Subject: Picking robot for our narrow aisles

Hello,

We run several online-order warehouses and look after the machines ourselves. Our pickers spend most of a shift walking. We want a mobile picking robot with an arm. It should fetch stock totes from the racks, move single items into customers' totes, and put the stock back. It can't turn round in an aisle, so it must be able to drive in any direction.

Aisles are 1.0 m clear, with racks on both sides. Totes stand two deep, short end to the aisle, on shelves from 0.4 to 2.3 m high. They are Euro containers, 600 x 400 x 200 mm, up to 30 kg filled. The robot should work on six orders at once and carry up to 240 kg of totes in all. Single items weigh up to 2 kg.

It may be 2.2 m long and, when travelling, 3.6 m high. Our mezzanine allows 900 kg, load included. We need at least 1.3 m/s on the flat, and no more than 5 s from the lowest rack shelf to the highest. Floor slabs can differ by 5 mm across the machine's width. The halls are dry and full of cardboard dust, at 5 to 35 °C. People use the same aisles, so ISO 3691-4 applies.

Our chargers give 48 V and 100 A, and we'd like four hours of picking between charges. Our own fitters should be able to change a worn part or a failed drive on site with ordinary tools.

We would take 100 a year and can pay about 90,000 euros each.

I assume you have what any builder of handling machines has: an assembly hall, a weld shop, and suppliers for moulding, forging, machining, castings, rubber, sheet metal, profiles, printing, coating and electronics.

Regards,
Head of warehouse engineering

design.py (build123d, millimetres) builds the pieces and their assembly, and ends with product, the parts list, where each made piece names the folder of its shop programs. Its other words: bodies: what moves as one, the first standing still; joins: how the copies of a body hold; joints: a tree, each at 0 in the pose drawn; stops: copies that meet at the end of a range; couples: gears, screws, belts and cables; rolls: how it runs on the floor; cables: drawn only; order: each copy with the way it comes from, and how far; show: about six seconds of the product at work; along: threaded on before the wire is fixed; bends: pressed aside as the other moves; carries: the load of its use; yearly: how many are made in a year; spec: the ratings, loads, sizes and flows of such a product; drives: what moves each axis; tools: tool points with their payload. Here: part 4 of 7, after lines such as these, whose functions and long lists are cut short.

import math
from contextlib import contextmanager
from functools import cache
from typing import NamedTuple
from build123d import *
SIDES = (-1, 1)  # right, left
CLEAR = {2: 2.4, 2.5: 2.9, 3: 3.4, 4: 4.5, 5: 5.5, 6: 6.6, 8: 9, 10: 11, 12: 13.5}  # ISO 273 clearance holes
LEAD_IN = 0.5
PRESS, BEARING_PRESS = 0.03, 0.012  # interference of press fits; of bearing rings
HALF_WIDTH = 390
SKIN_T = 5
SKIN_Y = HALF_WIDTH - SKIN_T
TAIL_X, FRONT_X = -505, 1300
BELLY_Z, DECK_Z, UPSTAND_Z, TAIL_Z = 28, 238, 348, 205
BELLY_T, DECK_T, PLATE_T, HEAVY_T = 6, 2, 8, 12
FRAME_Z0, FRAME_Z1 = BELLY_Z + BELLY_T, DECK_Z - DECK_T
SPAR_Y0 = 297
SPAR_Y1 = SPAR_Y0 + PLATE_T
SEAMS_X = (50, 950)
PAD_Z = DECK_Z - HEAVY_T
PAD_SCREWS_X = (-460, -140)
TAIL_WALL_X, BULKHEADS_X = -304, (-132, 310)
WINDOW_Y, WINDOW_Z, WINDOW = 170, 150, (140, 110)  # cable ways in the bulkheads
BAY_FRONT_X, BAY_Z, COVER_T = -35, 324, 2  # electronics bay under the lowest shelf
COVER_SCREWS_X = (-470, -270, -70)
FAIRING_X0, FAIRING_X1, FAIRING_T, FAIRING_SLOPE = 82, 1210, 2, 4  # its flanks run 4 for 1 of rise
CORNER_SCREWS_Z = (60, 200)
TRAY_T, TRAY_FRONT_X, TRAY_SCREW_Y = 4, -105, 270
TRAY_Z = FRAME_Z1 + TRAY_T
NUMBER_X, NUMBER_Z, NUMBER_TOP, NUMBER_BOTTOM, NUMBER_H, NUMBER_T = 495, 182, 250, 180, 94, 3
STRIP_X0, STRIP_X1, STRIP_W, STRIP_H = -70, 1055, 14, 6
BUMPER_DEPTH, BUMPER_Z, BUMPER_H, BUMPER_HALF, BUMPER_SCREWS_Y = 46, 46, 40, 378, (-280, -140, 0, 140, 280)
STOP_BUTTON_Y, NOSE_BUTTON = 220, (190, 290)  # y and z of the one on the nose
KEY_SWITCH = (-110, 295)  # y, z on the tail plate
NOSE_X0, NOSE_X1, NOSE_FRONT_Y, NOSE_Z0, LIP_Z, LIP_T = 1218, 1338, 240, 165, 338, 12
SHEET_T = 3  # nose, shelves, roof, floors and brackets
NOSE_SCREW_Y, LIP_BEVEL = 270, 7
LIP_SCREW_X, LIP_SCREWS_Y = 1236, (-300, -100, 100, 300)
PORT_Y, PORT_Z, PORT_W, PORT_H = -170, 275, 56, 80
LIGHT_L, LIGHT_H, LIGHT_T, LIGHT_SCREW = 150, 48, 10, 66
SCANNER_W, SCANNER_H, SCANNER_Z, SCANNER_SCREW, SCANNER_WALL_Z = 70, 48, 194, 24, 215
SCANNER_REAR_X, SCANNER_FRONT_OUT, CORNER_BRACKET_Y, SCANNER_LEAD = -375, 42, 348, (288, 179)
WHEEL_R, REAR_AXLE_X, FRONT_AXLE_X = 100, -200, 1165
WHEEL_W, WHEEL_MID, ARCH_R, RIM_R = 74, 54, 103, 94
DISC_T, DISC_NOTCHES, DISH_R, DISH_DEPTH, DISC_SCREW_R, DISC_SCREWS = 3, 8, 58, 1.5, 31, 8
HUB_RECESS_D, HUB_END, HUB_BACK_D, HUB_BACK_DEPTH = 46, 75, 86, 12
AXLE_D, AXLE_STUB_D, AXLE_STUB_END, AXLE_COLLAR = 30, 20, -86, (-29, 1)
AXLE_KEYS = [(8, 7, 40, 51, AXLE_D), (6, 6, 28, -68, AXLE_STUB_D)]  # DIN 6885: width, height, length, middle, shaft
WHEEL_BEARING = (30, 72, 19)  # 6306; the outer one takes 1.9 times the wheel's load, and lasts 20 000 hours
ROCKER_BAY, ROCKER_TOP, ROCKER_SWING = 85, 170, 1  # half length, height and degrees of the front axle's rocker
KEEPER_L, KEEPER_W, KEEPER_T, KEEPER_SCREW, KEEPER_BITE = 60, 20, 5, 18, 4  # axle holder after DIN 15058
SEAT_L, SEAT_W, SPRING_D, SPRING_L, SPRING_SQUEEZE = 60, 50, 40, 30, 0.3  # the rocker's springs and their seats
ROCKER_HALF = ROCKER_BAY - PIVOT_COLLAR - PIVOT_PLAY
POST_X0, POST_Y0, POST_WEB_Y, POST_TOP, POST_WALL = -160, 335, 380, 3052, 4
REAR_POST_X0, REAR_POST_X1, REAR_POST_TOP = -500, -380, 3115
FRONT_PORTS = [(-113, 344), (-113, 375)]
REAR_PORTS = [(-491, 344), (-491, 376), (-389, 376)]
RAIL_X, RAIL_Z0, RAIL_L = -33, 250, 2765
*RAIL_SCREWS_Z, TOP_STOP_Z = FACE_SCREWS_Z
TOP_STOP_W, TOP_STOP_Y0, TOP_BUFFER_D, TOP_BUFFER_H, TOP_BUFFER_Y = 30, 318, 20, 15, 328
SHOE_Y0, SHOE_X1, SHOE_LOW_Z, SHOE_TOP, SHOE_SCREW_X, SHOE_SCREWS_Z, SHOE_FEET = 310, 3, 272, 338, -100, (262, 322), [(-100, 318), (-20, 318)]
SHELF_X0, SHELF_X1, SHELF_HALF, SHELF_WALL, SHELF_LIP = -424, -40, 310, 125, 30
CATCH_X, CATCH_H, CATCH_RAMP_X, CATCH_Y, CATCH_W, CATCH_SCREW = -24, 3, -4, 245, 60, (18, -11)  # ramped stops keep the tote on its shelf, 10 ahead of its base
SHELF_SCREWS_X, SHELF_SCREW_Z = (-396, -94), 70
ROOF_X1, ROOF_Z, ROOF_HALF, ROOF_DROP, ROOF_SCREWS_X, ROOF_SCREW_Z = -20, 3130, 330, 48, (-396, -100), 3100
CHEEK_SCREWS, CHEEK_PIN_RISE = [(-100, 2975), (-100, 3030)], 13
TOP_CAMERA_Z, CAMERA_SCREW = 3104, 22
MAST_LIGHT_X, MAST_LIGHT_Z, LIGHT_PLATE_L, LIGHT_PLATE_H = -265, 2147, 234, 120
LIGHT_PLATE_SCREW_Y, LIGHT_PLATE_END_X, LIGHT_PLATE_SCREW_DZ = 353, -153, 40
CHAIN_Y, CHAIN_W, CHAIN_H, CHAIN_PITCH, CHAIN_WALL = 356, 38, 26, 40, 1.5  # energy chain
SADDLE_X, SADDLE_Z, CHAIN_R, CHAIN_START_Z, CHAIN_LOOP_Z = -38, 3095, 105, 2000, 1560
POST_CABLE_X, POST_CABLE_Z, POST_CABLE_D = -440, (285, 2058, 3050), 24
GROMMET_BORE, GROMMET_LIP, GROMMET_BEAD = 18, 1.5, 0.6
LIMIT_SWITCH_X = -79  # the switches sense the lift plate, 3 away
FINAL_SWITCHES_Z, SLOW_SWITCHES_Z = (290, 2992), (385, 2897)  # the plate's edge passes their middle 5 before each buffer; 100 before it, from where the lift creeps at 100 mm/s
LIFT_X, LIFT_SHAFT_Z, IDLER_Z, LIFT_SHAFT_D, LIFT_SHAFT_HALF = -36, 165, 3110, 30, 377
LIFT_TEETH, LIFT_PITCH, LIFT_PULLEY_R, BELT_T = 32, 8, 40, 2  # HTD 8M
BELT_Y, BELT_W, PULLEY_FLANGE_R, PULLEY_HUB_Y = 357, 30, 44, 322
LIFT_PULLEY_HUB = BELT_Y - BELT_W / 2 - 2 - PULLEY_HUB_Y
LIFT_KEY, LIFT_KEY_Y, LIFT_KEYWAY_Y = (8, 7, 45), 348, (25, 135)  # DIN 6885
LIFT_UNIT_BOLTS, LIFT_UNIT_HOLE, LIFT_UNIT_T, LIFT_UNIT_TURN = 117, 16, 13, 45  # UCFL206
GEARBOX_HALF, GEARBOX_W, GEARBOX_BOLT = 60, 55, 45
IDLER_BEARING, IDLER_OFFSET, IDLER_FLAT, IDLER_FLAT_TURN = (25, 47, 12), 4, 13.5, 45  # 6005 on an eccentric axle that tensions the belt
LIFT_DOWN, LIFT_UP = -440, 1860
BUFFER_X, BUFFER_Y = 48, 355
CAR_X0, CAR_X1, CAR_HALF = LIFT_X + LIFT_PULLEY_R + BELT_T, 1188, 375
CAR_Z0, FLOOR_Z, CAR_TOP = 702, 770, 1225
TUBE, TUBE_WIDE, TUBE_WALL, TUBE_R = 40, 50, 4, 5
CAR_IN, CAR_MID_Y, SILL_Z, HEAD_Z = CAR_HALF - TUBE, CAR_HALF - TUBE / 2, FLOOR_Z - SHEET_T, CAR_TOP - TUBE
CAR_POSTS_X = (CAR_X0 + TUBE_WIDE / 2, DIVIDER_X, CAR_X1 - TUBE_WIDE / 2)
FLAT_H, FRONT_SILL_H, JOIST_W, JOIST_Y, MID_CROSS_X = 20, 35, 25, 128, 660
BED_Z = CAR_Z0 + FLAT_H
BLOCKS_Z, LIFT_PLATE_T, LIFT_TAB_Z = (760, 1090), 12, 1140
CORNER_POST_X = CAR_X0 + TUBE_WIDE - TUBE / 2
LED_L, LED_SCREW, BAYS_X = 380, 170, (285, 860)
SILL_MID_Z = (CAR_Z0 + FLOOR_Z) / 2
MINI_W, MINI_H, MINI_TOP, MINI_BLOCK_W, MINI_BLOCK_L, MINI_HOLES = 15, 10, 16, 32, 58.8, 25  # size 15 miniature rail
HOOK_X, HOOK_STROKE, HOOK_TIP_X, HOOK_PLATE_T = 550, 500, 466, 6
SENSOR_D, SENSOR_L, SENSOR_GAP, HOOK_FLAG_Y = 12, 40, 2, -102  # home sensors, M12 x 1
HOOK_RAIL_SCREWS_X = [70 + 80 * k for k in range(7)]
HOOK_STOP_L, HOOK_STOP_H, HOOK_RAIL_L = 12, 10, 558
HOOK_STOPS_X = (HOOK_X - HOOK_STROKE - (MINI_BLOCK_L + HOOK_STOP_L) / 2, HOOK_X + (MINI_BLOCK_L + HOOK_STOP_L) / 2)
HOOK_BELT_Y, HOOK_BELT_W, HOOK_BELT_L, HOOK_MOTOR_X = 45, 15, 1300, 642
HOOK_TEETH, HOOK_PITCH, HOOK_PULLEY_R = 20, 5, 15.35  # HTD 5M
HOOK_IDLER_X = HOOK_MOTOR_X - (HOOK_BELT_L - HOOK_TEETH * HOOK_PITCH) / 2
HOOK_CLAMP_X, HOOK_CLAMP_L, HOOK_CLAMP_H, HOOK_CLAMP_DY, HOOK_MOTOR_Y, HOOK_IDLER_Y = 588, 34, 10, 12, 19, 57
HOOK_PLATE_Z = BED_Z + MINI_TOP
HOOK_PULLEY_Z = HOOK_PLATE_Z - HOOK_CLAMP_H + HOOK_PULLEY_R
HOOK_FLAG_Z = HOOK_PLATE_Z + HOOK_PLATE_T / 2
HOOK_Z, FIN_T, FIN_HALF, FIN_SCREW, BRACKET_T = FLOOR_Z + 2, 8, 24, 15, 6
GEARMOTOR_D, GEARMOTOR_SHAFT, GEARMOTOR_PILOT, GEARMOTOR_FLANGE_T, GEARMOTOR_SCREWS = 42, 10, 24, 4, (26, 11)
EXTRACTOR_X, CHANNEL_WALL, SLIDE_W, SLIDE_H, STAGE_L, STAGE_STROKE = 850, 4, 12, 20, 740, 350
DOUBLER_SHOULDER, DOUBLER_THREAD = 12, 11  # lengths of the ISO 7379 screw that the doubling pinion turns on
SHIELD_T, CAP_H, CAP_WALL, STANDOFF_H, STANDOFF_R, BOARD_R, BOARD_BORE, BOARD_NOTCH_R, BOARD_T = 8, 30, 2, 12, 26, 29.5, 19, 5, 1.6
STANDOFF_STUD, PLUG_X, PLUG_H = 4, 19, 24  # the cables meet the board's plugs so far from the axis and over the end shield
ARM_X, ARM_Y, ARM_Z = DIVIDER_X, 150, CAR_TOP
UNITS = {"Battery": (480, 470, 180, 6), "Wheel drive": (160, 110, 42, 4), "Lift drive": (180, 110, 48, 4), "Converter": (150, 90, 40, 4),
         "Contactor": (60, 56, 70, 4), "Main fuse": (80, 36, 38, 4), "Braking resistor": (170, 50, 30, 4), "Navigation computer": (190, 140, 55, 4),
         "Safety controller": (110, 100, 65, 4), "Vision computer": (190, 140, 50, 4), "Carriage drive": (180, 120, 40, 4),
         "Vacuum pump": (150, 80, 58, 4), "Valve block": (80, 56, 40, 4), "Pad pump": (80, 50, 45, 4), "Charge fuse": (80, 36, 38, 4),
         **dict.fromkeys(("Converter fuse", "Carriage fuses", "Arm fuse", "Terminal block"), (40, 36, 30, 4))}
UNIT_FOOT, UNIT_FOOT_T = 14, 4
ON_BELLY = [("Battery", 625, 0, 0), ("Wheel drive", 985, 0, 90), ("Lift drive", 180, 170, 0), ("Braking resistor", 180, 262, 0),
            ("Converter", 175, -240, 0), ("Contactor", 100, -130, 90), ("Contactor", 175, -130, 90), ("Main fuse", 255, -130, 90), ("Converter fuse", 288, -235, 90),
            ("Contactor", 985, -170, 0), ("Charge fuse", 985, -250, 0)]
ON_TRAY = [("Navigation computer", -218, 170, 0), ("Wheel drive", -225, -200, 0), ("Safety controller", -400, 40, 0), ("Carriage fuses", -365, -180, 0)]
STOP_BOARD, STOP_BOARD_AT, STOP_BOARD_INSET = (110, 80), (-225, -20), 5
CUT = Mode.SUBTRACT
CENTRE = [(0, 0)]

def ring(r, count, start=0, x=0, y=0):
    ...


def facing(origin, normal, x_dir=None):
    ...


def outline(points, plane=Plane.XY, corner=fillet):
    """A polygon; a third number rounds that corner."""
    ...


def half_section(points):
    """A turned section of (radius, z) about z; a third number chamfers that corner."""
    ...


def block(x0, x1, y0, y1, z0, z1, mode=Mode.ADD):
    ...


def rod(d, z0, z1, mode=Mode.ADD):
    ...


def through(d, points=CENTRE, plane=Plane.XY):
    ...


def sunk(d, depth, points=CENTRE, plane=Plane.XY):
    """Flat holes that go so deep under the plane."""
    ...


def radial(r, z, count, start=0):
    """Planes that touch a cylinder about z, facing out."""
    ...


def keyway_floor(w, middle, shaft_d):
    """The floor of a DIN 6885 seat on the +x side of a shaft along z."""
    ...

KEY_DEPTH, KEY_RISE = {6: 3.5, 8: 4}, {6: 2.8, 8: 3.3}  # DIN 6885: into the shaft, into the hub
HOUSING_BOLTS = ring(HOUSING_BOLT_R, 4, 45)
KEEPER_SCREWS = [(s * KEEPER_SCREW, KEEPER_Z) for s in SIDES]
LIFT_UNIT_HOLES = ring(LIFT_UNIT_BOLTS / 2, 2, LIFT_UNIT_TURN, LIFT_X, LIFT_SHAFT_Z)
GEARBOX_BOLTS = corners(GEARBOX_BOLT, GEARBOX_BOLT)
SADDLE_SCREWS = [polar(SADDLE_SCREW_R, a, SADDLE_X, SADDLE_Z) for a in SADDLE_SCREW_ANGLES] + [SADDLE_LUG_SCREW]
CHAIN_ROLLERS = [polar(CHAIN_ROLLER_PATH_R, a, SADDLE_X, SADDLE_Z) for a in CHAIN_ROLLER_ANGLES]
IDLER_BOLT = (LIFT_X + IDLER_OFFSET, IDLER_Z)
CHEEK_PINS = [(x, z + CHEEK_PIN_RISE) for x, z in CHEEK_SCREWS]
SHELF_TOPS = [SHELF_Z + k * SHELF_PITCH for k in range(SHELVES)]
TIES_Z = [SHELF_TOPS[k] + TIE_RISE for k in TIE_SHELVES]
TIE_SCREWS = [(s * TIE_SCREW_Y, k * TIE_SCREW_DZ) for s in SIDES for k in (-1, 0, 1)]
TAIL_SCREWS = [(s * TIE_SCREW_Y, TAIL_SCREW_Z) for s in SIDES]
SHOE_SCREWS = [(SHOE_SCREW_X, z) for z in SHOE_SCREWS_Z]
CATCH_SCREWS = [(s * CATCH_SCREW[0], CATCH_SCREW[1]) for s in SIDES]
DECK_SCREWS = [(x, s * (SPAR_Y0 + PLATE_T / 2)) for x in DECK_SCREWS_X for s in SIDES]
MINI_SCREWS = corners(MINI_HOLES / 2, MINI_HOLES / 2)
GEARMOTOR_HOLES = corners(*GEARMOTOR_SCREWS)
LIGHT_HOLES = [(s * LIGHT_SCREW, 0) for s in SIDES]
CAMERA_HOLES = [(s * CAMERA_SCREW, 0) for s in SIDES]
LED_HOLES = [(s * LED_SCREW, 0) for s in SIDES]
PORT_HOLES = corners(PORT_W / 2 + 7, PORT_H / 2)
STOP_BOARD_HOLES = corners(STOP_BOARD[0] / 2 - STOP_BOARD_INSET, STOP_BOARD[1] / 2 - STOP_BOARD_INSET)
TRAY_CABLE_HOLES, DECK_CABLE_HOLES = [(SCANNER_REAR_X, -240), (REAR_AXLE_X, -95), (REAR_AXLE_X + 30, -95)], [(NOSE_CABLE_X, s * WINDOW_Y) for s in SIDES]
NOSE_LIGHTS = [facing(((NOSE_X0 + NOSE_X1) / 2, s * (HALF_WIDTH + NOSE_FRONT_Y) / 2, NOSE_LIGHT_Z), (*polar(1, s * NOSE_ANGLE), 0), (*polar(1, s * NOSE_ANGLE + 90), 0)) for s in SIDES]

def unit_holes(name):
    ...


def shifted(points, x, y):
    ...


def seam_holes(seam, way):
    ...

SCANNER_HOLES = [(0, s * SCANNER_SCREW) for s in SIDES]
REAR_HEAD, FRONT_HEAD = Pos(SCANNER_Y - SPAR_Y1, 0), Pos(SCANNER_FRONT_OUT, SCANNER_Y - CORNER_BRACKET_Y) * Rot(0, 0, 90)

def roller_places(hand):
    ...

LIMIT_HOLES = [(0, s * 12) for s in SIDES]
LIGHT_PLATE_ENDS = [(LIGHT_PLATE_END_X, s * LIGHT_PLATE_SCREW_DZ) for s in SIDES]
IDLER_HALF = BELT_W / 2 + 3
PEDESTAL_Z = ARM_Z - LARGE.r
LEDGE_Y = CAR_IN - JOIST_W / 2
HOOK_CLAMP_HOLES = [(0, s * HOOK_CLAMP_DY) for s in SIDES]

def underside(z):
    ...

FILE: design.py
def make_scanner():
    with BuildPart() as scanner:
        with BuildSketch():
            RectangleRounded(SCANNER_W, SCANNER_W, 8)
        extrude(amount=SCANNER_H)
        with Locations(Plane.XZ), Locations((0, SCANNER_H / 2)):
            Cylinder(7, SCANNER_W + 24)  # its two plugs
        sunk(5, 10, SCANNER_HOLES, underside(0))
    return scanner.part


def make_scanner_window():
    with BuildPart() as window:
        revolve(half_section([(0, SCANNER_H), (26, SCANNER_H), (31, SCANNER_H + 28), (31, SCANNER_H + 34, 2), (0, SCANNER_H + 34)]), Axis.Z)
    return window.part


def make_status_light():
    with BuildPart() as light:
        with BuildSketch():
            RectangleRounded(LIGHT_L, LIGHT_H, 6)
        extrude(amount=LIGHT_T)
        fillet(light.faces().sort_by(Axis.Z)[-1].edges(), 3)
        through(CLEAR[3], LIGHT_HOLES)
        sunk(8, LIGHT_T - 4, LIGHT_HOLES, Plane.XY.offset(LIGHT_T))
    return light.part


def make_marker_lamp():
    with BuildPart() as lamp:
        revolve(outline([(0, -14), (6, -14), (6, 0), (15, 0), (15, 3), (12, 3), (12, 8, 4), (0, 8)], Plane.XZ), Axis.Z)
    return lamp.part


def make_light_bar():
    with BuildPart() as bar:
        block(-LED_L / 2, LED_L / 2, -13, 13, 0, 9)
        chamfer(bar.faces().sort_by(Axis.Z)[-1].edges().filter_by(Axis.X), 4)
        through(CLEAR[4], LED_HOLES)
        sunk(8, 5, LED_HOLES, Plane.XY.offset(9))
    return bar.part


def make_depth_camera():
    """Its lenses look out and down, toward -y."""
    with BuildPart() as camera:
        extrude(outline([(-14, 0), (14, 0), (14, 28, 3), (4, 28), (-14, 10)], Plane.YZ), 45, both=True)
        sunk(9, 1.5, [(x, 0) for x in (-35, 0, 35)], facing((0, -5, 19), (0, -1, 1), (1, 0, 0)))
        through(CLEAR[3], CAMERA_HOLES)
        sunk(8, 24, CAMERA_HOLES, Plane.XY.offset(28))
    return camera.part


def make_antenna():
    with BuildPart() as antenna:
        revolve(outline([(0, -10), (6, -10), (6, 0), (17, 0), (15, 30, 12), (0, 30)], Plane.XZ), Axis.Z)
    return antenna.part


def make_limit_switch():
    with BuildPart() as switch:
        block(-12, 12, -20, 20, 0, 10)
        through(CLEAR[4], LIMIT_HOLES)
    return switch.part


def make_home_sensor():
    """Its sensing face is z = 0."""
    with BuildPart() as sensor:
        rod(SENSOR_D, -SENSOR_L, 0)
    return sensor.part


def make_stop_button():
    with BuildPart() as button:
        revolve(outline([(0, -47), (11, -47), (11, 0), (14.75, 0), (14.75, 11), (10, 11), (10, 20), (20, 20), (20, 39, 8), (0, 39)], Plane.XZ), Axis.Z)
    return button.part


def make_key_switch():
    with BuildPart() as switch:
        revolve(outline([(0, -47), (11, -47), (11, 0), (14.75, 0), (14.75, 11), (11, 11), (11, 22, 2), (0, 22)], Plane.XZ), Axis.Z)
        block(-4, 4, -1, 1, 12, 22, CUT)
    return switch.part


def make_contact_block():
    with BuildPart() as back:
        rod(29, -SKIN_T - 6, -SKIN_T)
        block(-19, 19, -15, 15, -47, -SKIN_T - 8)  # two contact blocks
        rod(26, -SKIN_T - 8, -SKIN_T - 6)
        through(22)
    return back.part


def make_safety_edge():
    with BuildPart() as edge:
        extrude(outline([(-BUMPER_H / 2, 0), (BUMPER_H / 2, 0), (BUMPER_H / 2, BUMPER_DEPTH, 12), (-BUMPER_H / 2, BUMPER_DEPTH, 12)], Plane.YZ), BUMPER_HALF, both=True)
        through(CLEAR[6], [(y, 0) for y in BUMPER_SCREWS_Y])
        sunk(12, BUMPER_DEPTH - 8, [(y, 0) for y in BUMPER_SCREWS_Y], Plane.XY.offset(BUMPER_DEPTH))
        through(12, [(0, BUMPER_DEPTH / 2)], Plane.YZ)  # the switching chamber, closed by the lamps
        sunk(12, BUMPER_DEPTH / 2, [(WINDOW_Y, 0)], underside(0))
    return edge.part


def make_charge_port():
    with BuildPart() as port:
        with BuildSketch():
            RectangleRounded(PORT_W + 26, PORT_H + 22, 5)
        extrude(amount=3)
        block(0.5 - PORT_W / 2, PORT_W / 2 - 0.5, 0.5 - PORT_H / 2, PORT_H / 2 - 0.5, -32, 0)
        block(4 - PORT_W / 2, PORT_W / 2 - 4, 4 - PORT_H / 2, PORT_H / 2 - 4, -18, 3, CUT)
        through(CLEAR[3], PORT_HOLES)
    return port.part


def make_charge_contact():
    with BuildPart() as contact:
        block(-16, 16, -9, 9, -18, -13)
    return contact.part


def make_pilot_contact():  # it stands back, so that it makes last and breaks first
    with BuildPart() as contact:
        block(-8, 8, -2, 2, -18, -16)
    return contact.part


# ================================================================ standard parts
HEADS = {"cap": {2: 3.8, 2.5: 4.5, 3: 5.5, 4: 7, 5: 8.5, 6: 10, 8: 13, 10: 16, 12: 18}, "button": {3: 5.7, 4: 7.6, 5: 9.5, 6: 10.5, 8: 14}}
SOCKETS = {2: 1.5, 2.5: 2, 3: 2.5, 4: 3, 5: 4, 6: 5, 8: 6, 10: 8, 12: 10}


def hexagon(across, z=0):
    return outline(ring(across / math.sqrt(3), 6), Plane.XY.offset(z))


def make_cap_screw(m, length):  # ISO 4762
    with BuildPart() as screw:
        rod(m, -length, 0)
        rod(HEADS["cap"][m], 0, m)
        extrude(hexagon(SOCKETS[m], m), -0.55 * m, mode=CUT)
    return screw.part


def make_button_screw(m, length):  # ISO 7380
    r, top = HEADS["button"][m] / 2, 0.55 * m
    with BuildPart() as screw:
        revolve(half_section([(0, -length), (m / 2, -length), (m / 2, 0), (r, 0), (r, 0.15 * top), (0.85 * r, 0.5 * top), (0.45 * r, top), (0, top)]), Axis.Z)
        extrude(hexagon(0.62 * m, top), -0.6 * top, mode=CUT)
    return screw.part


def make_countersunk_screw(m, length):  # ISO 10642
    with BuildPart() as screw:
        revolve(half_section([(0, -length), (m / 2, -length), (m / 2, -0.62 * m), (1.12 * m, 0), (0, 0)]), Axis.Z)
        extrude(hexagon(0.62 * m), -0.45 * m, mode=CUT)
    return screw.part


def make_set_screw(m, length):  # ISO 4026
    with BuildPart() as screw:
        rod(m, -length, 0)
        extrude(hexagon(m / 2), -m / 2, mode=CUT)
    return screw.part


def make_shoulder_screw():  # ISO 7379, 8 x 12, M6
    with BuildPart() as screw:
        rod(6, -DOUBLER_SHOULDER - DOUBLER_THREAD, -DOUBLER_SHOULDER)
        rod(8, -DOUBLER_SHOULDER, 0)
        rod(13, 0, 5.5)
        extrude(hexagon(4, 5.5), -3, mode=CUT)
    return screw.part


def make_spring_pin(d, length):  # ISO 8752; its slot is closed in the hole
    r, bore = d / 2, 0.3 * d
    with BuildPart() as pin:
        revolve(half_section([(bore, -length), (r, -length, LEAD_IN), (r, 0, LEAD_IN), (bore, 0)]), Axis.Z)
    return pin.part


def make_nut(m, across, height):  # ISO 4032
    with BuildPart() as nut:
        extrude(hexagon(across), height)
        through(m)
    return nut.part


def make_standoff(m, across, height):
    with BuildPart() as standoff:
        extrude(hexagon(across), height)
        rod(m, -STANDOFF_STUD, 0)
        sunk(m, 7, plane=Plane.XY.offset(height))
    return standoff.part


def make_sleeve(bore, outside, length):
    with BuildPart() as sleeve:
        rod(outside, 0, length)
        through(bore)
    return sleeve.part


def make_bearing_inner(size):
    bore, outside, width = size
    return make_sleeve(bore, bore + 0.32 * (outside - bore), width)


def make_bearing_outer(size):
    bore, outside, width = size
    with BuildPart() as race:
        rod(outside, 0, width)
        through(bore + 0.32 * (outside - bore) + 0.1)
        for z in (0, width - 0.3):  # the seals stand back from the faces
            rod(outside - 0.32 * (outside - bore), z, z + 0.3, CUT)
    return race.part


def make_flanged_bush(bore, outside, length, collar):
    with BuildPart() as bush:
        rod(outside + PRESS, -length, 0)
        rod(outside + 6, 0, collar)
        through(bore)
    return bush.part


def make_key(w, h, length):  # DIN 6885 A, along x
    with BuildPart() as key:
        with BuildSketch():
            SlotOverall(length - 0.2, w)
        extrude(amount=h)
    return key.part


def make_grommet(hole, bore, t):
    """Its bead snaps through the hole from +z."""
    r, bead, lip = hole / 2, hole / 2 + GROMMET_BEAD, GROMMET_LIP
    with BuildPart() as grommet:
        revolve(half_section([(bore / 2, -lip, LEAD_IN), (bead, -lip, 1), (bead, 0), (r, 0), (r, t), (r + lip, t), (r + lip, t + lip, 1), (bore / 2, t + lip, LEAD_IN)]), Axis.Z)
    return grommet.part


def make_buffer(d, h, m):
    with BuildPart() as buffer:
        revolve(half_section([(0, -10), (m / 2, -10), (m / 2, 0), (d / 2, 0), (d / 2, h, 2), (0, h)]), Axis.Z)
    return buffer.part


# ================================================================ where each copy goes, and in which order
X, Y, Z = Vector(1, 0, 0), Vector(0, 1, 0), Vector(0, 0, 1)
FLIP = Rot(180, 0, 0)
PLACES, BODIES, JOINS, JOINTS, COUPLES, DRIVES, STOPS, BENDS = {}, {"chassis": []}, [], [], [], [], [], []
ORDER = []
open_steps = [ORDER]


def copy_at(piece, place, body):
    PLACES.setdefault(piece, []).append(place)
    name = f"{piece}-{len(PLACES[piece])}"
    BODIES.setdefault(body, []).append(name)
    return name


def numbers(vector):
    return [round(v, 6) for v in vector]


def step(names, *moves, **words):
    """moves: the way out of its place, one straight move after the other."""
    if len(moves) == 1:
        words.update({"from": numbers(moves[0].normalized()), "travel": round(moves[0].length, 1)})
    elif moves:
        words["path"] = [numbers(move) for move in moves]
    open_steps[-1].append({"put": list(names), **words})


def fit(piece, place, body, *moves, **words):
    name = copy_at(piece, place, body)
    step([name], *moves, **words)
    return name


def fit_all(piece, places, body, *moves):
    names = [copy_at(piece, place, body) for place in places]
    step(names, *moves)
    return names


def fit_unit(parts, *moves):
    """The parts of one bought unit, as (piece, place, body), go in together."""
    names = [copy_at(*part) for part in parts]
    step(names, *moves)
    return names


@contextmanager
def group(name, *moves):
    open_steps.append([])
    yield
    steps = open_steps.pop()
    open_steps[-1].append({"group": name, "steps": steps})
    step(["@" + name], *moves)


def axis_of(place, local=Z):
    return (place * Pos(local)).position - place.position


def point_of(place, x=0, y=0, z=0):
    return (place * Pos(x, y, z)).position


def screws(kind, m, length, face, points, body, *then, out=0, **words):
    """Screws whose heads bear on a face, at points in it; they come from `out` over it, and before that by the moves `then`."""
    face = face.location if isinstance(face, Plane) else face
    names = [copy_at(f"{kind} screw M{m}x{length}", face * Pos(*p, 0), body) for p in points]
    step(names, axis_of(face) * max(out, length + 2), *then, **words)


def join(how, one, *others):
    JOINS.extend([one, other, how] for other in others)


def joint(name, kind, on, at, axis, span=None, **words):
    JOINTS.append({"name": name, "type": kind, "on": on, "moves": name, "at": numbers(at), "axis": numbers(axis), **({"range": span} if span else {}), **words})


def drive(name, by, rated, peak, speed, brake=True):
    DRIVES.append({"joint": name, "by": list(by), "rated": rated, "peak": peak, "speed": speed, "brake": brake})


def lengthwise(side, y0, y1):
    """Stands a plate drawn in x and z between y0 and y1, on that side."""
    return Plane.XZ.offset(y0 if side < 0 else -y1).location


def crosswise(x):
    return Plane.YZ.offset(x).location


def flank(side, y):
    """The plane y = side * y, facing out to that side."""
    return facing((0, side * y, 0), (0, side, 0), (1, 0, 0)).location


def on_flank(side, points):
    return [(x, -side * z) for x, z in points]


def level(z):
    return Pos(0, 0, z)


def key_place(shaft, w, middle, d):
    return shaft * keyway_floor(w, middle, d).location


def fit_bearing(name, place, inner_body, outer_body, *moves):
    return fit_unit([(f"{name} inner ring", place, inner_body), (f"{name} outer ring", place, outer_body)], *moves)


def fit_boxes(units, z, body):
    for name, x, y, turn in units:
        place, m = Pos(x, y, z) * Rot(0, 0, turn), UNITS[name][3]
        fit(name, place, body, Z * 260)
        screws("Cap", m, m + UNIT_FOOT_T, place * level(UNIT_FOOT_T), unit_holes(name), body)


SIDE_NAME = {-1: "right", 1: "left"}


# ---------------------------------------------------------------- 1. the chassis is welded (MAG) and coated
def spring_place(side):
    return Pos(FRONT_AXLE_X, side * (SPAR_Y0 - SEAT_W / 2), ROCKER_TOP)

def build_chassis():
    belly = fit("Belly plate", level(BELLY_Z), "chassis")
    spars = fit_all("Spar", [lengthwise(s, SPAR_Y0, SPAR_Y1) for s in SIDES], "chassis", Z * 50)
    join("weld", belly, *spars)
    walls = [("Tail wall", TAIL_WALL_X), *(("Bulkhead", x) for x in BULKHEADS_X), ("Pivot bulkhead", FRONT_AXLE_X - ROCKER_BAY - PLATE_T), ("Pivot bulkhead", FRONT_AXLE_X + ROCKER_BAY)]
    for piece, x in walls:
        join("weld", fit(piece, crosswise(x), "chassis", Z * 300), *spars, *[belly] * (x < FRONT_AXLE_X))
    join("weld", fit("Gearbox stand", lengthwise(1, GEARBOX_W, GEARBOX_W + PLATE_T), "chassis", Z * 300), belly)
    join("weld", fit("Front plate", crosswise(FRONT_X - PLATE_T), "chassis", X * 30), *spars)
    tail = fit("Tail plate", crosswise(TAIL_X), "chassis", X * -30)
    join("weld", tail, *spars)
    for s, spar in zip(SIDES, spars):
        outriggers = fit_all("Outrigger", [Pos(x, s * (SPAR_Y1 + SKIN_Y) / 2) * Rot(0, 0, 90 + 90 * s) for x in SEAMS_X], "chassis", Y * s * 100)
        join("weld", spar, *outriggers)
        join("weld", fit("Mast pad", level(PAD_Z) if s > 0 else level(DECK_Z) * FLIP, "chassis", Y * s * 100), spar, tail, outriggers[0])
        join("weld", fit("Spring seat", spring_place(s) * level(SPRING_L), "chassis", Y * -s * 20), spar)


# ---------------------------------------------------------------- 2. mast
def tail_face(z):
    """The back of tail plate and mast ties; its x runs to the robot's right."""
    return facing((TAIL_X, 0, z), (-1, 0, 0), (0, -1, 0)).location


def fit_chain_saddle(s):
    fit("Chain saddle", lengthwise(s, SKIN_Y - PLATE_T, SKIN_Y) * Pos(SADDLE_X, SADDLE_Z), "chassis", Y * -s * 20)
    screws("Button", 5, 12, flank(s, HALF_WIDTH), on_flank(s, SADDLE_SCREWS), "chassis")
    for k, at in enumerate(on_flank(-s, CHAIN_ROLLERS), 1):
        place, name = flank(-s, PLATE_T - SKIN_Y) * Pos(*at), f"{SIDE_NAME[s]} chain roller {k}"
        fit_unit([("Chain roller stud", place, "chassis"), ("Chain roller", place, name)], Y * -s * 20)
        joint(name, "hinge", "chassis", place.position, Y)


def fit_button(piece, place, wall, *then):
    fit(piece, place, "chassis", axis_of(place) * 60)
    fit(f"{piece} contacts", place * level(SKIN_T - wall), "chassis", axis_of(place) * -47, *then)


def build_mast():
    for s in SIDES:
        side = SIDE_NAME[s]
        with group(f"{side} front post", Z * 100):
            post = fit(f"Front post {side}", Location(), "chassis")
            rail = facing((RAIL_X, s * POST_WEB_Y, 0), (0, -s, 0), (0, 0, 1)).location
            fit_unit([("Lift rail", rail * Pos(RAIL_Z0, 0), "chassis"), *(("Lift block", rail * Pos(z, 0), "lift") for z in BLOCKS_Z)], X * 80)
            fit("Post face", lengthwise(s, SKIN_Y, HALF_WIDTH), "chassis", Y * s * 20)
            screws("Button", 8, 25, flank(s, HALF_WIDTH), on_flank(s, [(RAIL_X, z) for z in RAIL_SCREWS_Z[1:]]), "chassis")
            with group(f"{side} top stop", Y * -s * 20):
                fit("Top stop", facing((RAIL_X, s * POST_WEB_Y, TOP_STOP_Z), (0, -s, 0), (s, 0, 0)).location, "chassis")
                fit("Top buffer", Pos(RAIL_X, s * TOP_BUFFER_Y, TOP_STOP_Z - TOP_STOP_W / 2) * FLIP, "chassis", Z * -15)
            screws("Button", 8, 25, flank(s, HALF_WIDTH), on_flank(s, [(RAIL_X, TOP_STOP_Z)]), "chassis")
            fit_chain_saddle(s)
            axle = facing((LIFT_X, s * BELT_Y, IDLER_Z), (0, -s, 0), (1, 0, 0)).location
            out, idler = axis_of(axle), f"{side} idler"
            with group(idler, Y * -s * 60):
                wheel = fit("Lift idler", axle, idler)
                races = [fit_bearing("Idler bearing", axle * level(end * (IDLER_HALF - IDLER_BEARING[2] / 2) - IDLER_BEARING[2] / 2), "chassis", idler, out * end * 20) for end in SIDES]
                join("press", wheel, *(outer for _, outer in races))
                fit("Idler axle", axle, "chassis", out * -60)
                fit("Idler collar", axle * level(IDLER_HALF), "chassis", out * 15)
            joint(idler, "hinge", "chassis", axle.position, Y)
            COUPLES.append({"follows": idler, "drive": "lift shaft", "between": [wheel, f"Lift pulley-{1 + (s > 0)}"], "belt": f"Lift belt-{1 + (s > 0)}"})
            inside = flank(-s, -ROOF_HALF)
            cheek = fit("Idler cheek", lengthwise(s, ROOF_HALF, POST_Y0), "chassis", Y * -s * 20)
            for pin in fit_all("Spring pin", [inside * Pos(*p) for p in on_flank(-s, CHEEK_PINS)], "chassis", Y * -s * 20):
                join("press", pin, cheek, post)
            screws("Button", 6, 12, inside, on_flank(-s, CHEEK_SCREWS), "chassis")
            screws("Button", 8, 16, inside, on_flank(-s, [IDLER_BOLT]), "chassis")
            screws("Button", 8, 16, flank(s, HALF_WIDTH), on_flank(s, [IDLER_BOLT]), "chassis")
            fit(f"Post shoe {side}", Location(), "chassis", Y * -s * 20)
            screws("Button", 6, 12, flank(-s, SHEET_T - POST_Y0), on_flank(-s, SHOE_SCREWS), "chassis")
            for y, z, length in zip((POST_Y0 - SHEET_T, ROOF_HALF, POST_Y0, POST_Y0), (*FINAL_SWITCHES_Z, *SLOW_SWITCHES_Z) * (s > 0), (18, 14, 14, 14)):
                switch = Plane.XZ.offset(-y).location * Pos(LIMIT_SWITCH_X, z)
                fit("Limit switch", switch, "chassis", Y * -15)
                screws("Cap", 4, length, switch * level(10), LIMIT_HOLES, "chassis")
        fit(f"Rear post {side}", Location(), "chassis", Z * 100)
        screws("Cap", 8, 35, underside(PAD_Z), [(x, -s * y) for x, y in FRONT_PORTS + REAR_PORTS], "chassis")
        screws("Button", 6, 12, level(DECK_Z + SHEET_T), [(x, s * y) for x, y in SHOE_FEET], "chassis", Y * -s * 60, out=SHOE_TOP - DECK_Z)
        fit("Buffer", Pos(BUFFER_X, s * BUFFER_Y, DECK_Z), "chassis", Z * 15)
        fit_all("Post grommet", [flank(-s, -POST_Y0 - POST_WALL) * Pos(POST_CABLE_X, s * z) for z in POST_CABLE_Z[::2]], "chassis", Y * -s * 8)
        fit("Post grommet", crosswise(REAR_POST_X1 - POST_WALL) * Pos(s * CHAIN_Y, POST_CABLE_Z[1]), "chassis", X * 8)
        fit("Light plate", level(MAST_LIGHT_Z) * (FLIP if s < 0 else Location()), "chassis", Y * -s * 60)
        screws("Button", 4, 8, crosswise(REAR_POST_X1 + SHEET_T), [(s * LIGHT_PLATE_SCREW_Y, MAST_LIGHT_Z + k * LIGHT_PLATE_SCREW_DZ) for k in SIDES], "chassis")
        screws("Countersunk", 3, 6, flank(-s, SHEET_T - POST_WEB_Y), on_flank(-s, shifted(LIGHT_PLATE_ENDS, 0, MAST_LIGHT_Z)), "chassis")
        fit_light(flank(s, POST_WEB_Y) * Pos(MAST_LIGHT_X, -s * MAST_LIGHT_Z))
    screws("Button", 8, 16, tail_face(0), [(-y, z) for y, z in TAIL_SCREWS], "chassis")


def build_shelves():
    for z in SHELF_TOPS:
        with group(f"shelf at {z}", Z * 20, X * -520):
            join("weld", fit("Shelf", level(z), "chassis"), fit("Shelf edge", level(z) * crosswise(SHELF_X1), "chassis", X * 20))
            for s in SIDES:
                fit("Tote stop", Pos(0, s * CATCH_Y, z), "chassis", X * 20)
                screws("Button", 4, 12, facing((SHELF_X1, s * CATCH_Y, z), (-1, 0, 0), (0, -1, 0)), CATCH_SCREWS, "chassis")
        for s in SIDES:
            points = [(x, z + SHELF_SCREW_Z) for x in SHELF_SCREWS_X]
            fit_all("Shelf spacer", [flank(s, SHELF_HALF) * Pos(*p) for p in on_flank(s, points)], "chassis", Z * 150)
            screws("Button", 6, 35, flank(-s, SHEET_T - SHELF_HALF), on_flank(-s, points), "chassis")
    for z in TIES_Z:
        with group(f"tie at {z}", X * -60):
            fit("Mast tie" if z > TIES_Z[0] else "Button tie", crosswise(TAIL_X) * Pos(0, z), "chassis")
            for s in SIDES * (z == TIES_Z[0]):
                fit_button("Stop button", tail_face(z) * Pos(s * STOP_BUTTON_Y, 0), SKIN_T)
        screws("Button", 8, 16, tail_face(z), TIE_SCREWS, "chassis")
    with group("roof", Z * 150):
        fit("Roof", level(ROOF_Z), "chassis")
        camera = crosswise(ROOF_X1) * Pos(0, TOP_CAMERA_Z)
        fit("Depth camera", camera, "chassis", X * 30)
        screws("Button", 3, 8, camera * level(4), CAMERA_HOLES, "chassis")
        fit("Antenna", Pos(ROOF_X1 - 30, 0, ROOF_Z), "chassis", Z * 15)
    for s in SIDES:
        fit("Roof spacer", flank(s, ROOF_HALF) * Pos(ROOF_SCREWS_X[0], -s * ROOF_SCREW_Z), "chassis", Z * 60)
        for x, length in zip(ROOF_SCREWS_X, (16, 8)):
            screws("Button", 5, length, flank(-s, SHEET_T - ROOF_HALF), on_flank(-s, [(x, ROOF_SCREW_Z)]), "chassis", Z * -80)


def fit_light(place):
    fit("Status light", place, "chassis", axis_of(place) * 20)
    screws("Button", 3, 8, place * level(4), LIGHT_HOLES, "chassis")


# ---------------------------------------------------------------- 3. lift drive
LIFT_MM_PER_DEGREE = LIFT_TEETH * LIFT_PITCH / 360


def fit_set_screw(m, length, hub, r, z, angle, body, *then):
    """A set screw whose tip bears at radius r."""
    screws("Set", m, length, hub * radial(r + length, z, 1, angle)[0].location, CENTRE, body, *then, out=3.5 * length + 4 * len(then))


def build_lift_drive():
    shaft = facing((LIFT_X, 0, LIFT_SHAFT_Z), (0, -1, 0), (1, 0, 0)).location
    motor = fit_unit([("Lift gearmotor", shaft, "chassis"), ("Lift gearmotor output", shaft, "lift shaft")], Z * 300)
    screws("Cap", 8, 20, shaft * level(-GEARBOX_W - PLATE_T) * FLIP, GEARBOX_BOLTS, "chassis")
    rings = []
    for s in SIDES:
        unit = flank(-s, -SPAR_Y0) * Pos(LIFT_X, s * LIFT_SHAFT_Z) * Rot(0, 0, s * LIFT_UNIT_TURN)
        rings.append(unit * Rot(0, 0, 0 if s > 0 else 180))
        fit_unit([("Flange unit", unit, "chassis"), ("Flange unit ring", rings[-1], "lift shaft")], Y * -s * 20, Z * 300)
        screws("Cap", 12, 35, flank(s, SPAR_Y1), on_flank(s, LIFT_UNIT_HOLES), "chassis")
        for piece, z in (("Washer M12", LIFT_UNIT_T), ("Nut M12", LIFT_UNIT_T + 2.5)):
            fit_all(piece, [unit * Pos(*p, z) for p in ring(LIFT_UNIT_BOLTS / 2, 2)], "chassis", Y * -s * 40)
    fit("Lift shaft", shaft, "lift shaft", Y * -800)
    w, h, length = LIFT_KEY
    fit("Key 8x7x45", key_place(shaft, w, LIFT_KEYWAY_Y[0] + length / 2, LIFT_SHAFT_D), "lift shaft", Y * (length + 1 + LIFT_KEYWAY_Y[0] - LIFT_KEYWAY_Y[1]), X * 12, Z * 300)
    fit_set_screw(6, 8, shaft, LIFT_SHAFT_D / 2 - KEY_DEPTH[w] + h, GEARBOX_W + 8, 0, "lift shaft")
    for s, inner in zip(SIDES, rings):
        fit_set_screw(6, 8, inner, LIFT_SHAFT_D / 2 - 0.01, 35.5, 90, "lift shaft")
        fit("Key 8x7x45", key_place(shaft, w, -s * LIFT_KEY_Y, LIFT_SHAFT_D), "lift shaft", X * 10, Y * s * 100)
        pulley = flank(s, PULLEY_HUB_Y) * Pos(LIFT_X, -s * LIFT_SHAFT_Z)
        fit("Lift pulley", pulley, "lift shaft", Y * s * 100)
        fit_set_screw(6, 8, pulley, LIFT_SHAFT_D / 2 - 0.01, LIFT_PULLEY_HUB / 2, 90, "lift shaft", Y * s * 100)
    joint("lift", "slide", "chassis", Vector(RAIL_X, 0, BLOCKS_Z[0]), Z, [LIFT_DOWN, LIFT_UP])
    joint("lift shaft", "hinge", "chassis", shaft.position, Y)
    COUPLES.append({"follows": "lift shaft", "drive": "lift", "ratio": -1 / LIFT_MM_PER_DEGREE, "cable": True})
    drive("lift", motor, 2100, 5000, 600)
    STOPS.extend([{"joint": "lift", "at": LIFT_DOWN, "between": ["Sill right-1", "Buffer-1"]}, {"joint": "lift", "at": LIFT_UP, "between": ["Lift plate right-1", "Top buffer-1"]}])


# ---------------------------------------------------------------- 4. front rocker and wheels
WHEELS = [(f"{end} {SIDE_NAME[s]} wheel", x, s, carrier) for end, x, carrier in (("rear", REAR_AXLE_X, "chassis"), ("front", FRONT_AXLE_X, "rocker")) for s in SIDES]
TYRES = []


def axle_place(x, s):
    """z out along the axle, x down to the floor."""
    return facing((x, s * SPAR_Y0, WHEEL_R), (0, s, 0), (0, 0, -1)).location


def fit_wheel_drives(carrier):
    """Both bearing housings of one axle, and then their motors."""
    wheels = [(name, axle_place(x, s), Y * -s) for name, x, s, on in WHEELS if on == carrier]
    for name, axle, inward in wheels:
        with group(f"{name} axle", inward * 130, Z * 300):
            fit("Bearing housing", axle, carrier)
            bearings = [fit_bearing("Wheel bearing", axle * level(AXLE_COLLAR[1]), name, carrier, inward * 80)]
            fit("Bearing sleeve", axle, carrier, inward * 60)
            shaft = fit("Wheel axle", axle, name, inward * 140)
            bearings.append(fit_bearing("Wheel bearing", axle * level(AXLE_COLLAR[0] - WHEEL_BEARING[2]), name, carrier, inward * 60))
            w, h, length, middle, d = AXLE_KEYS[1]
            fit(f"Key {w}x{h}x{length}", key_place(axle, w, middle, d), name, Z * -10)
        join("press", shaft, *(inner for inner, _ in bearings))
    for name, axle, inward in wheels:
        drive(name, fit_unit([("Wheel gearmotor", axle, carrier), ("Wheel gearmotor output", axle, name)], inward * 42, Z * 300), 43, 120, 860)
        screws("Button", 8, 70, axle * level(PLATE_T), HOUSING_BOLTS, carrier)


def build_rocker():
    pivots = {k: facing((FRONT_AXLE_X + k * (ROCKER_HALF - HEAVY_T), 0, WHEEL_R), (k, 0, 0), (0, k, 0)).location for k in SIDES}
    with group("rocker", Z * -200):
        beams = [fit("Rocker beam", pivots[-1], "rocker")]
        ends = fit_all("Rocker end", [lengthwise(s, SPAR_Y0, SPAR_Y1) * Pos(FRONT_AXLE_X, WHEEL_R) for s in SIDES], "rocker", Z * 150)
        beams.append(fit("Rocker beam", pivots[1], "rocker", X * 30))
        for s, end in zip(SIDES, ends):
            join("weld", fit("Spring seat", spring_place(s) * level(-PLATE_T), "rocker", Z * 20), end)
        for (k, pivot), beam in zip(pivots.items(), beams):
            join("weld", beam, *ends)
            join("press", fit("Pivot bush", pivot * level(HEAVY_T), "rocker", X * k * 20), beam)
        fit_wheel_drives("rocker")
        springs = fit_all("Rocker spring", [spring_place(s) for s in SIDES], "rocker", Z * 15)
    BENDS.extend([spring, f"Spring seat-{k}"] for k, spring in enumerate(springs, 1))
    back = crosswise(FRONT_AXLE_X - ROCKER_BAY - PLATE_T) * Pos(0, WHEEL_R)
    fit("Pivot pin", back, "chassis", X * -200)
    fit("Pin keeper", back * level(-KEEPER_T), "chassis", Z * 30)
    screws("Cap", 6, 12, back * level(-KEEPER_T) * Rot(0, 180, 0), KEEPER_SCREWS, "chassis")
    # it keeps all four wheels on an uneven floor; its springs let the front wheels share the tower's sideways moment
    joint("rocker", "hinge", "chassis", Vector(FRONT_AXLE_X, 0, WHEEL_R), X, [-ROCKER_SWING, ROCKER_SWING], holds_by="load")
    STOPS.extend({"joint": "rocker", "at": s * ROCKER_SWING, "between": [end, f"Spar-{1 + (s > 0)}"]} for s, end in zip(SIDES, ends))


def build_wheels():
    fit_wheel_drives("chassis")
    for name, x, s, carrier in WHEELS:
        axle, out = axle_place(x, s), Y * s
        fit("Wheel spacer", axle, name, out * 90)
        w, h, length, middle, d = AXLE_KEYS[0]
        fit(f"Key {w}x{h}x{length}", key_place(axle, w, middle, d), name, Z * -10)
        hand = -s if x > 0 else s  # like hands on the diagonals; from above, the upper rollers make an X
        rollers = [(f"Mecanum roller {SIDE_NAME[hand]}", axle * place, f"{name} roller {k + 1}") for k, place in enumerate(roller_places(hand))]
        TYRES.append([name, *fit_unit([(f"Mecanum hub {SIDE_NAME[hand]}", axle, name), *rollers], out * 100)])
        fit("Wheel washer", axle * level(HUB_END), name, out * 30)
        screws("Cap", 10, 25, axle * level(HUB_END + 6), CENTRE, name)
        fit("Wheel disc", axle * level(WHEEL_MID + WHEEL_W / 2), name, out * 20)
        screws("Button", 4, 8, axle * level(WHEEL_MID + WHEEL_W / 2 + DISC_T - DISH_DEPTH), ring(DISC_SCREW_R, DISC_SCREWS), name)
        joint(name, "hinge", carrier, point_of(axle, z=WHEEL_MID), Y)
        for _, place, roller in rollers:
            joint(roller, "hinge", name, place.position, axis_of(place))


# ---------------------------------------------------------------- 5. electrics and covers of the base
STOP_BOARD_PLACE = Pos(*STOP_BOARD_AT, TRAY_Z + 10)


def fit_scanner(bracket, place, head):
    with group(bracket.lower(), axis_of(place, X) * 20, Z * -30, axis_of(place, X) * 100):
        fit(bracket, place, "chassis")
        fit_unit([(piece, place * head * FLIP, "chassis") for piece in ("Scanner", "Scanner window")], Z * -20)
        screws("Button", 5, 10, place * head * level(SHEET_T), SCANNER_HOLES, "chassis")
    screws("Button", 5, 10, place * crosswise(SHEET_T), [(s * SCANNER_SCREW, SCANNER_WALL_Z - SCANNER_Z) for s in SIDES], "chassis")


def build_electrics():
    fit_boxes(ON_BELLY, FRAME_Z0, "chassis")
    fit("Electronics tray", level(FRAME_Z1), "chassis", Z * 130)
    screws("Button", 4, 12, level(TRAY_Z), [(x + PLATE_T / 2, s * TRAY_SCREW_Y) for x in (TAIL_WALL_X, BULKHEADS_X[0]) for s in SIDES], "chassis")
    fit_all("Tray grommet", [Pos(*p, FRAME_Z1) for p in TRAY_CABLE_HOLES], "chassis", Z * 10)
    fit_boxes(ON_TRAY, TRAY_Z, "chassis")
    fit_all("Standoff M3x10", [STOP_BOARD_PLACE * Pos(*p, -10) for p in STOP_BOARD_HOLES], "chassis", Z * 10)
    fit("Stop board", STOP_BOARD_PLACE, "chassis", Z * 120)
    screws("Cap", 3, 6, STOP_BOARD_PLACE * level(BOARD_T), STOP_BOARD_HOLES, "chassis")
    fit_button("Key switch", tail_face(0) * Pos(-KEY_SWITCH[0], KEY_SWITCH[1]), SKIN_T, Z * 100)
    fit_scanner("Scanner bracket", Pos(SCANNER_REAR_X, -SPAR_Y1, SCANNER_Z) * Rot(0, 0, -90), REAR_HEAD)
    fit("Bay cover", Location(), "chassis", Z * 10, X * 500)
    screws("Button", 4, 12, level(BAY_Z + COVER_T), [(x, s * (SPAR_Y0 + PLATE_T / 2)) for x in COVER_SCREWS_X for s in SIDES], "chassis")


def build_covers():
    for s in SIDES:
        face, out = flank(s, HALF_WIDTH), Y * s * 20
        plates = [fit(f"{end} side plate", lengthwise(s, SKIN_Y, HALF_WIDTH), "chassis", out) for end in ("Rear", "Middle", "Front")]
        screws("Button", 6, 12, face, on_flank(s, [p for seam in (0, 1) for way in SIDES for p in seam_holes(seam, way)]), "chassis")
        screws("Button", 6, 16, face, on_flank(s, [(x, PAD_Z + HEAVY_T / 2) for x in PAD_SCREWS_X]), "chassis")
        screws("Button", 8, 25, face, on_flank(s, [(RAIL_X, RAIL_SCREWS_Z[0])]), "chassis")
        screws("Button", 4, 12, face, on_flank(s, [(FRONT_X - PLATE_T / 2, z) for z in CORNER_SCREWS_Z]), "chassis")
        join("glue", fit("Number plate", lengthwise(s, HALF_WIDTH, HALF_WIDTH + NUMBER_T) * Pos(NUMBER_X, NUMBER_Z), "chassis", out), plates[1])
        join("glue", fit("Rub strip", Pos(STRIP_X0, s * (HALF_WIDTH + 1 - STRIP_W / 2), BELLY_Z - STRIP_H / 2), "chassis", out), "Belly plate-1")
        join("glue", fit("Side ledge", Pos((REAR_POST_X1 + POST_X0) / 2, 0) * Rot(0, 0, 90 - 90 * s), "chassis", Y * -s * 5, Z * 40), plates[0])
    fit_scanner("Corner bracket", Pos(FRONT_X, CORNER_BRACKET_Y, SCANNER_Z), FRONT_HEAD)
    fit("Deck", level(FRAME_Z1), "chassis", Z * 15, X * 150)
    fit("Deck fairing", level(DECK_Z), "chassis", Z * 30)
    screws("Button", 4, 12, level(DECK_Z + FAIRING_T), DECK_SCREWS, "chassis")
    fit_all("Deck grommet", [Pos(*p, FRAME_Z1) for p in DECK_CABLE_HOLES], "chassis", Z * 10)
    edge = crosswise(FRONT_X) * Pos(0, BUMPER_Z)
    fit("Safety edge", edge, "chassis", X * 30)
    screws("Cap", 6, 16, edge * level(8), [(y, 0) for y in BUMPER_SCREWS_Y], "chassis")
    for s in SIDES:
        fit("Marker lamp", flank(s, BUMPER_HALF) * Pos(FRONT_X + BUMPER_DEPTH / 2, -s * BUMPER_Z), "chassis", Y * s * 20)
    with group("nose", Z * 120):
        join("weld", fit("Nose", Location(), "chassis"), fit("Nose back", Location(), "chassis", X * -60))
        for wing in NOSE_LIGHTS:
            fit_light(wing.location)
        port = crosswise(NOSE_X1) * Pos(PORT_Y, PORT_Z)
        fit_unit([("Charge port", port, "chassis"), ("Pilot contact", port, "chassis"), *(("Charge contact", port * Pos(0, s * 18), "chassis") for s in SIDES)], X * 40)
        screws("Button", 3, 6, port * level(3), PORT_HOLES, "chassis")
        fit_button("Stop button", crosswise(NOSE_X1) * Pos(*NOSE_BUTTON), SHEET_T, Z * 100)
    screws("Button", 4, 16, level(DECK_Z + SHEET_T), [(FRONT_AXLE_X + ROCKER_BAY + PLATE_T / 2, s * NOSE_SCREW_Y) for s in SIDES], "chassis")
    fit("Nose lip", level(LIP_Z), "chassis", Z * 20)
    screws("Countersunk", 3, 16, level(LIP_Z + LIP_T), [(LIP_SCREW_X, y) for y in LIP_SCREWS_Y], "chassis")


# ---------------------------------------------------------------- 6. carriage; its frame is welded (TIG) and coated
def across(x, z):
    return Pos(x, 0, z) * Rot(0, 0, 90)


EXTRACTOR, PEDESTAL_PAD = Pos(EXTRACTOR_X, 0), Plane.XZ.offset(-CAR_IN).location * Pos(ARM_X, PEDESTAL_Z)


def weld_carriage():
    trough = fit("Extractor trough", EXTRACTOR, "lift")
    sills, front_sills, posts = {}, {}, {}
    for s in SIDES:
        sills[s] = fit(f"Sill {SIDE_NAME[s]}", Pos(0, s * CAR_MID_Y, SILL_MID_Z), "lift", Y * s * 60)
        front_sills[s] = fit("Front sill", Pos(0, s * CAR_MID_Y, SILL_MID_Z) * Rot(90 + 90 * s, 0, 0), "lift", Y * s * 60)
        join("weld", trough, sills[s], front_sills[s])
    beams = [fit(piece, across(x, CAR_Z0 + FLAT_H / 2), "lift", Z * -40) for piece, x in (("Floor beam", CAR_POSTS_X[0]), ("Middle beam", MID_CROSS_X))]
    join("weld", fit("Front beam", across(CAR_POSTS_X[2], SILL_Z - FRONT_SILL_H / 2), "lift", Z * 60), *front_sills.values())
    bed = fit("Hook bed", level(CAR_Z0 + FLAT_H / 2), "lift", Z * -40)
    joists = fit_all("Floor joist", [Pos(0, s * JOIST_Y, (BED_Z + SILL_Z) / 2) for s in SIDES], "lift", Z * 60)
    for beam in beams:
        join("weld", beam, *sills.values(), bed, *joists)
    join("weld", fit("Hook motor plate", HOOK_MOTOR, "lift", Z * 60), bed)
    join("weld", fit("Hook idler plate", lengthwise(1, HOOK_IDLER_Y, HOOK_IDLER_Y + BRACKET_T) * Pos(HOOK_IDLER_X, HOOK_PULLEY_Z), "lift", Z * 60), beams[0])
    for s in SIDES:
        join("weld", fit("Floor ledge", Pos(0, s * LEDGE_Y, SILL_Z - FLAT_H / 2), "lift", Z * 40), sills[s])
        posts[s] = [fit(piece, Pos(x, s * CAR_MID_Y), "lift", Z * 30) for piece, x in zip(("Corner post", "Pedestal post" if s > 0 else "Carriage post", "Panel post"), (CORNER_POST_X, *CAR_POSTS_X[1:]))]
        join("weld", sills[s], *posts[s][:2])
        join("weld", front_sills[s], posts[s][2])
        join("weld", fit(f"Lift plate {SIDE_NAME[s]}", lengthwise(s, CAR_IN - LIFT_PLATE_T, CAR_IN), "lift", X * -130), posts[s][0], sills[s])
    rails = [fit(f"Top rail {SIDE_NAME[s]}", Pos(0, s * CAR_MID_Y, HEAD_Z + TUBE / 2), "lift", Z * 50) for s in SIDES]
    for s, rail in zip(SIDES, rails):
        join("weld", rail, *posts[s])
    join("weld", fit("Pedestal pad", PEDESTAL_PAD, "lift", Y * -30), rails[1], posts[1][1])
    join("weld", fit("Top rail rear", across(CORNER_POST_X, HEAD_Z + TUBE / 2), "lift", Z * 50), *rails)
    join("weld", fit("Top rail front", across(CAR_X1 - TUBE / 2, HEAD_Z + TUBE / 2), "lift", Z * 50), *rails)


def gearmotor(name, place, body, shaft_body, turn=0):
    return [(f"{name} gearmotor", place, body), (f"{name} gearmotor shaft", place * Rot(0, 0, turn), shaft_body)]


def gearmotor_screws(place, length, body, out=0):
    screws("Cap", 4, length, place * level(-GEARMOTOR_FLANGE_T) * FLIP, GEARMOTOR_HOLES, body, out=out)


HOOK_MOTOR = facing((HOOK_MOTOR_X, HOOK_MOTOR_Y, HOOK_PULLEY_Z), (0, 1, 0), (-1, 0, 0)).location


def build_hook():
    bed = level(BED_Z)
    fit_unit([("Hook rail", bed * Pos(HOOK_X - HOOK_STROKE / 2, 0), "lift"), ("Hook block", bed * Pos(HOOK_X, 0), "hook")], Z * 60, X * 60)
    screws("Cap", 3, 10, bed * level(MINI_H - 4.5), [(x, 0) for x in HOOK_RAIL_SCREWS_X[:-1]], "lift", out=70)
    screws("Cap", 3, 10, bed * level(MINI_H - 4.5), [(HOOK_RAIL_SCREWS_X[-1], 0)], "lift", out=70, aside={"Hook block-1": [-40, 0, 0]})
    stops = fit_all("Hook stop", [bed * Pos(x, 0) for x in HOOK_STOPS_X], "lift", Z * 60)
    screws("Cap", 4, 14, bed * level(HOOK_STOP_H), [(x, 0) for x in HOOK_STOPS_X], "lift", X * 80, out=70)
    motor = fit_unit(gearmotor("Hook", HOOK_MOTOR, "lift", "hook shaft", 90), Y * -3, Z * 90)
    gearmotor_screws(HOOK_MOTOR, 10, "lift")
    hub = HOOK_MOTOR * Rot(0, 0, 90) * level(HOOK_BELT_Y - HOOK_MOTOR_Y - 18)
    pulley = fit("Hook pulley", hub, "hook shaft", Y * 30, Z * 60)
    fit_set_screw(4, 6, hub, GEARMOTOR_SHAFT / 2 - 1, 4, 0, "hook shaft")
    idler = flank(1, HOOK_BELT_Y - 11) * Pos(HOOK_IDLER_X, -HOOK_PULLEY_Z)
    wheel = fit_unit([("Hook idler", idler, "hook idler"), ("Hook idler sleeve", idler, "lift")], Z * 60)[0]
    screws("Cap", 5, 35, idler * level(-1) * FLIP, CENTRE, "lift")
    fit("Nut M5", idler * level(23 + BRACKET_T), "lift", Y * 10)
    with group("hook slide", Z * 60):
        join("weld", fit("Hook plate", level(HOOK_PLATE_Z), "hook"), fit("Hook fin", Plane.XZ.offset(-FIN_T / 2).location, "hook", Z * 20))
    screws("Cap", 3, 10, level(HOOK_PLATE_Z + HOOK_PLATE_T), shifted(MINI_SCREWS, HOOK_X, 0), "hook")
    band = fit("Hook belt", Plane.XZ.offset(-HOOK_BELT_Y).location * Pos((HOOK_IDLER_X + HOOK_MOTOR_X) / 2, HOOK_PULLEY_Z), "lift", in_place="threaded")  # laid slack over both pulleys
    jaw = Pos(HOOK_CLAMP_X, HOOK_BELT_Y, HOOK_PLATE_Z - HOOK_CLAMP_H)
    fit("Hook belt jaw", jaw * FLIP, "hook", Y * 45)
    fit("Hook belt cap", jaw * level(-BELT_T), "hook", Z * -30)
    screws("Cap", 4, 22, jaw * level(HOOK_CLAMP_H + HOOK_PLATE_T), HOOK_CLAMP_HOLES, "hook")
    fit("Home sensor", flank(1, HOOK_FLAG_Y - SENSOR_GAP) * Pos(HOOK_X, -HOOK_FLAG_Z), "lift", Y * -45)
    joint("hook", "slide", "lift", Vector(HOOK_X, 0, HOOK_PLATE_Z), X, [-HOOK_STROKE, 0])
    joint("hook shaft", "hinge", "lift", HOOK_MOTOR.position, Y)
    joint("hook idler", "hinge", "lift", idler.position, Y)
    COUPLES.append({"follows": "hook shaft", "drive": "hook", "ratio": -360 / (HOOK_TEETH * HOOK_PITCH), "cable": True})
    COUPLES.append({"follows": "hook idler", "drive": "hook shaft", "between": [wheel, pulley], "belt": band})
    drive("hook", motor, 220, 500, 500)
    STOPS.extend({"joint": "hook", "at": at, "between": ["Hook block-1", stop]} for at, stop in zip((-HOOK_STROKE, 0), stops))


def across_extractor(x, y, z, way):
    """z along the robot's x, that way; x along the robot's y."""
    return facing((EXTRACTOR_X + x, y, z), (way, 0, 0), (0, way, 0)).location
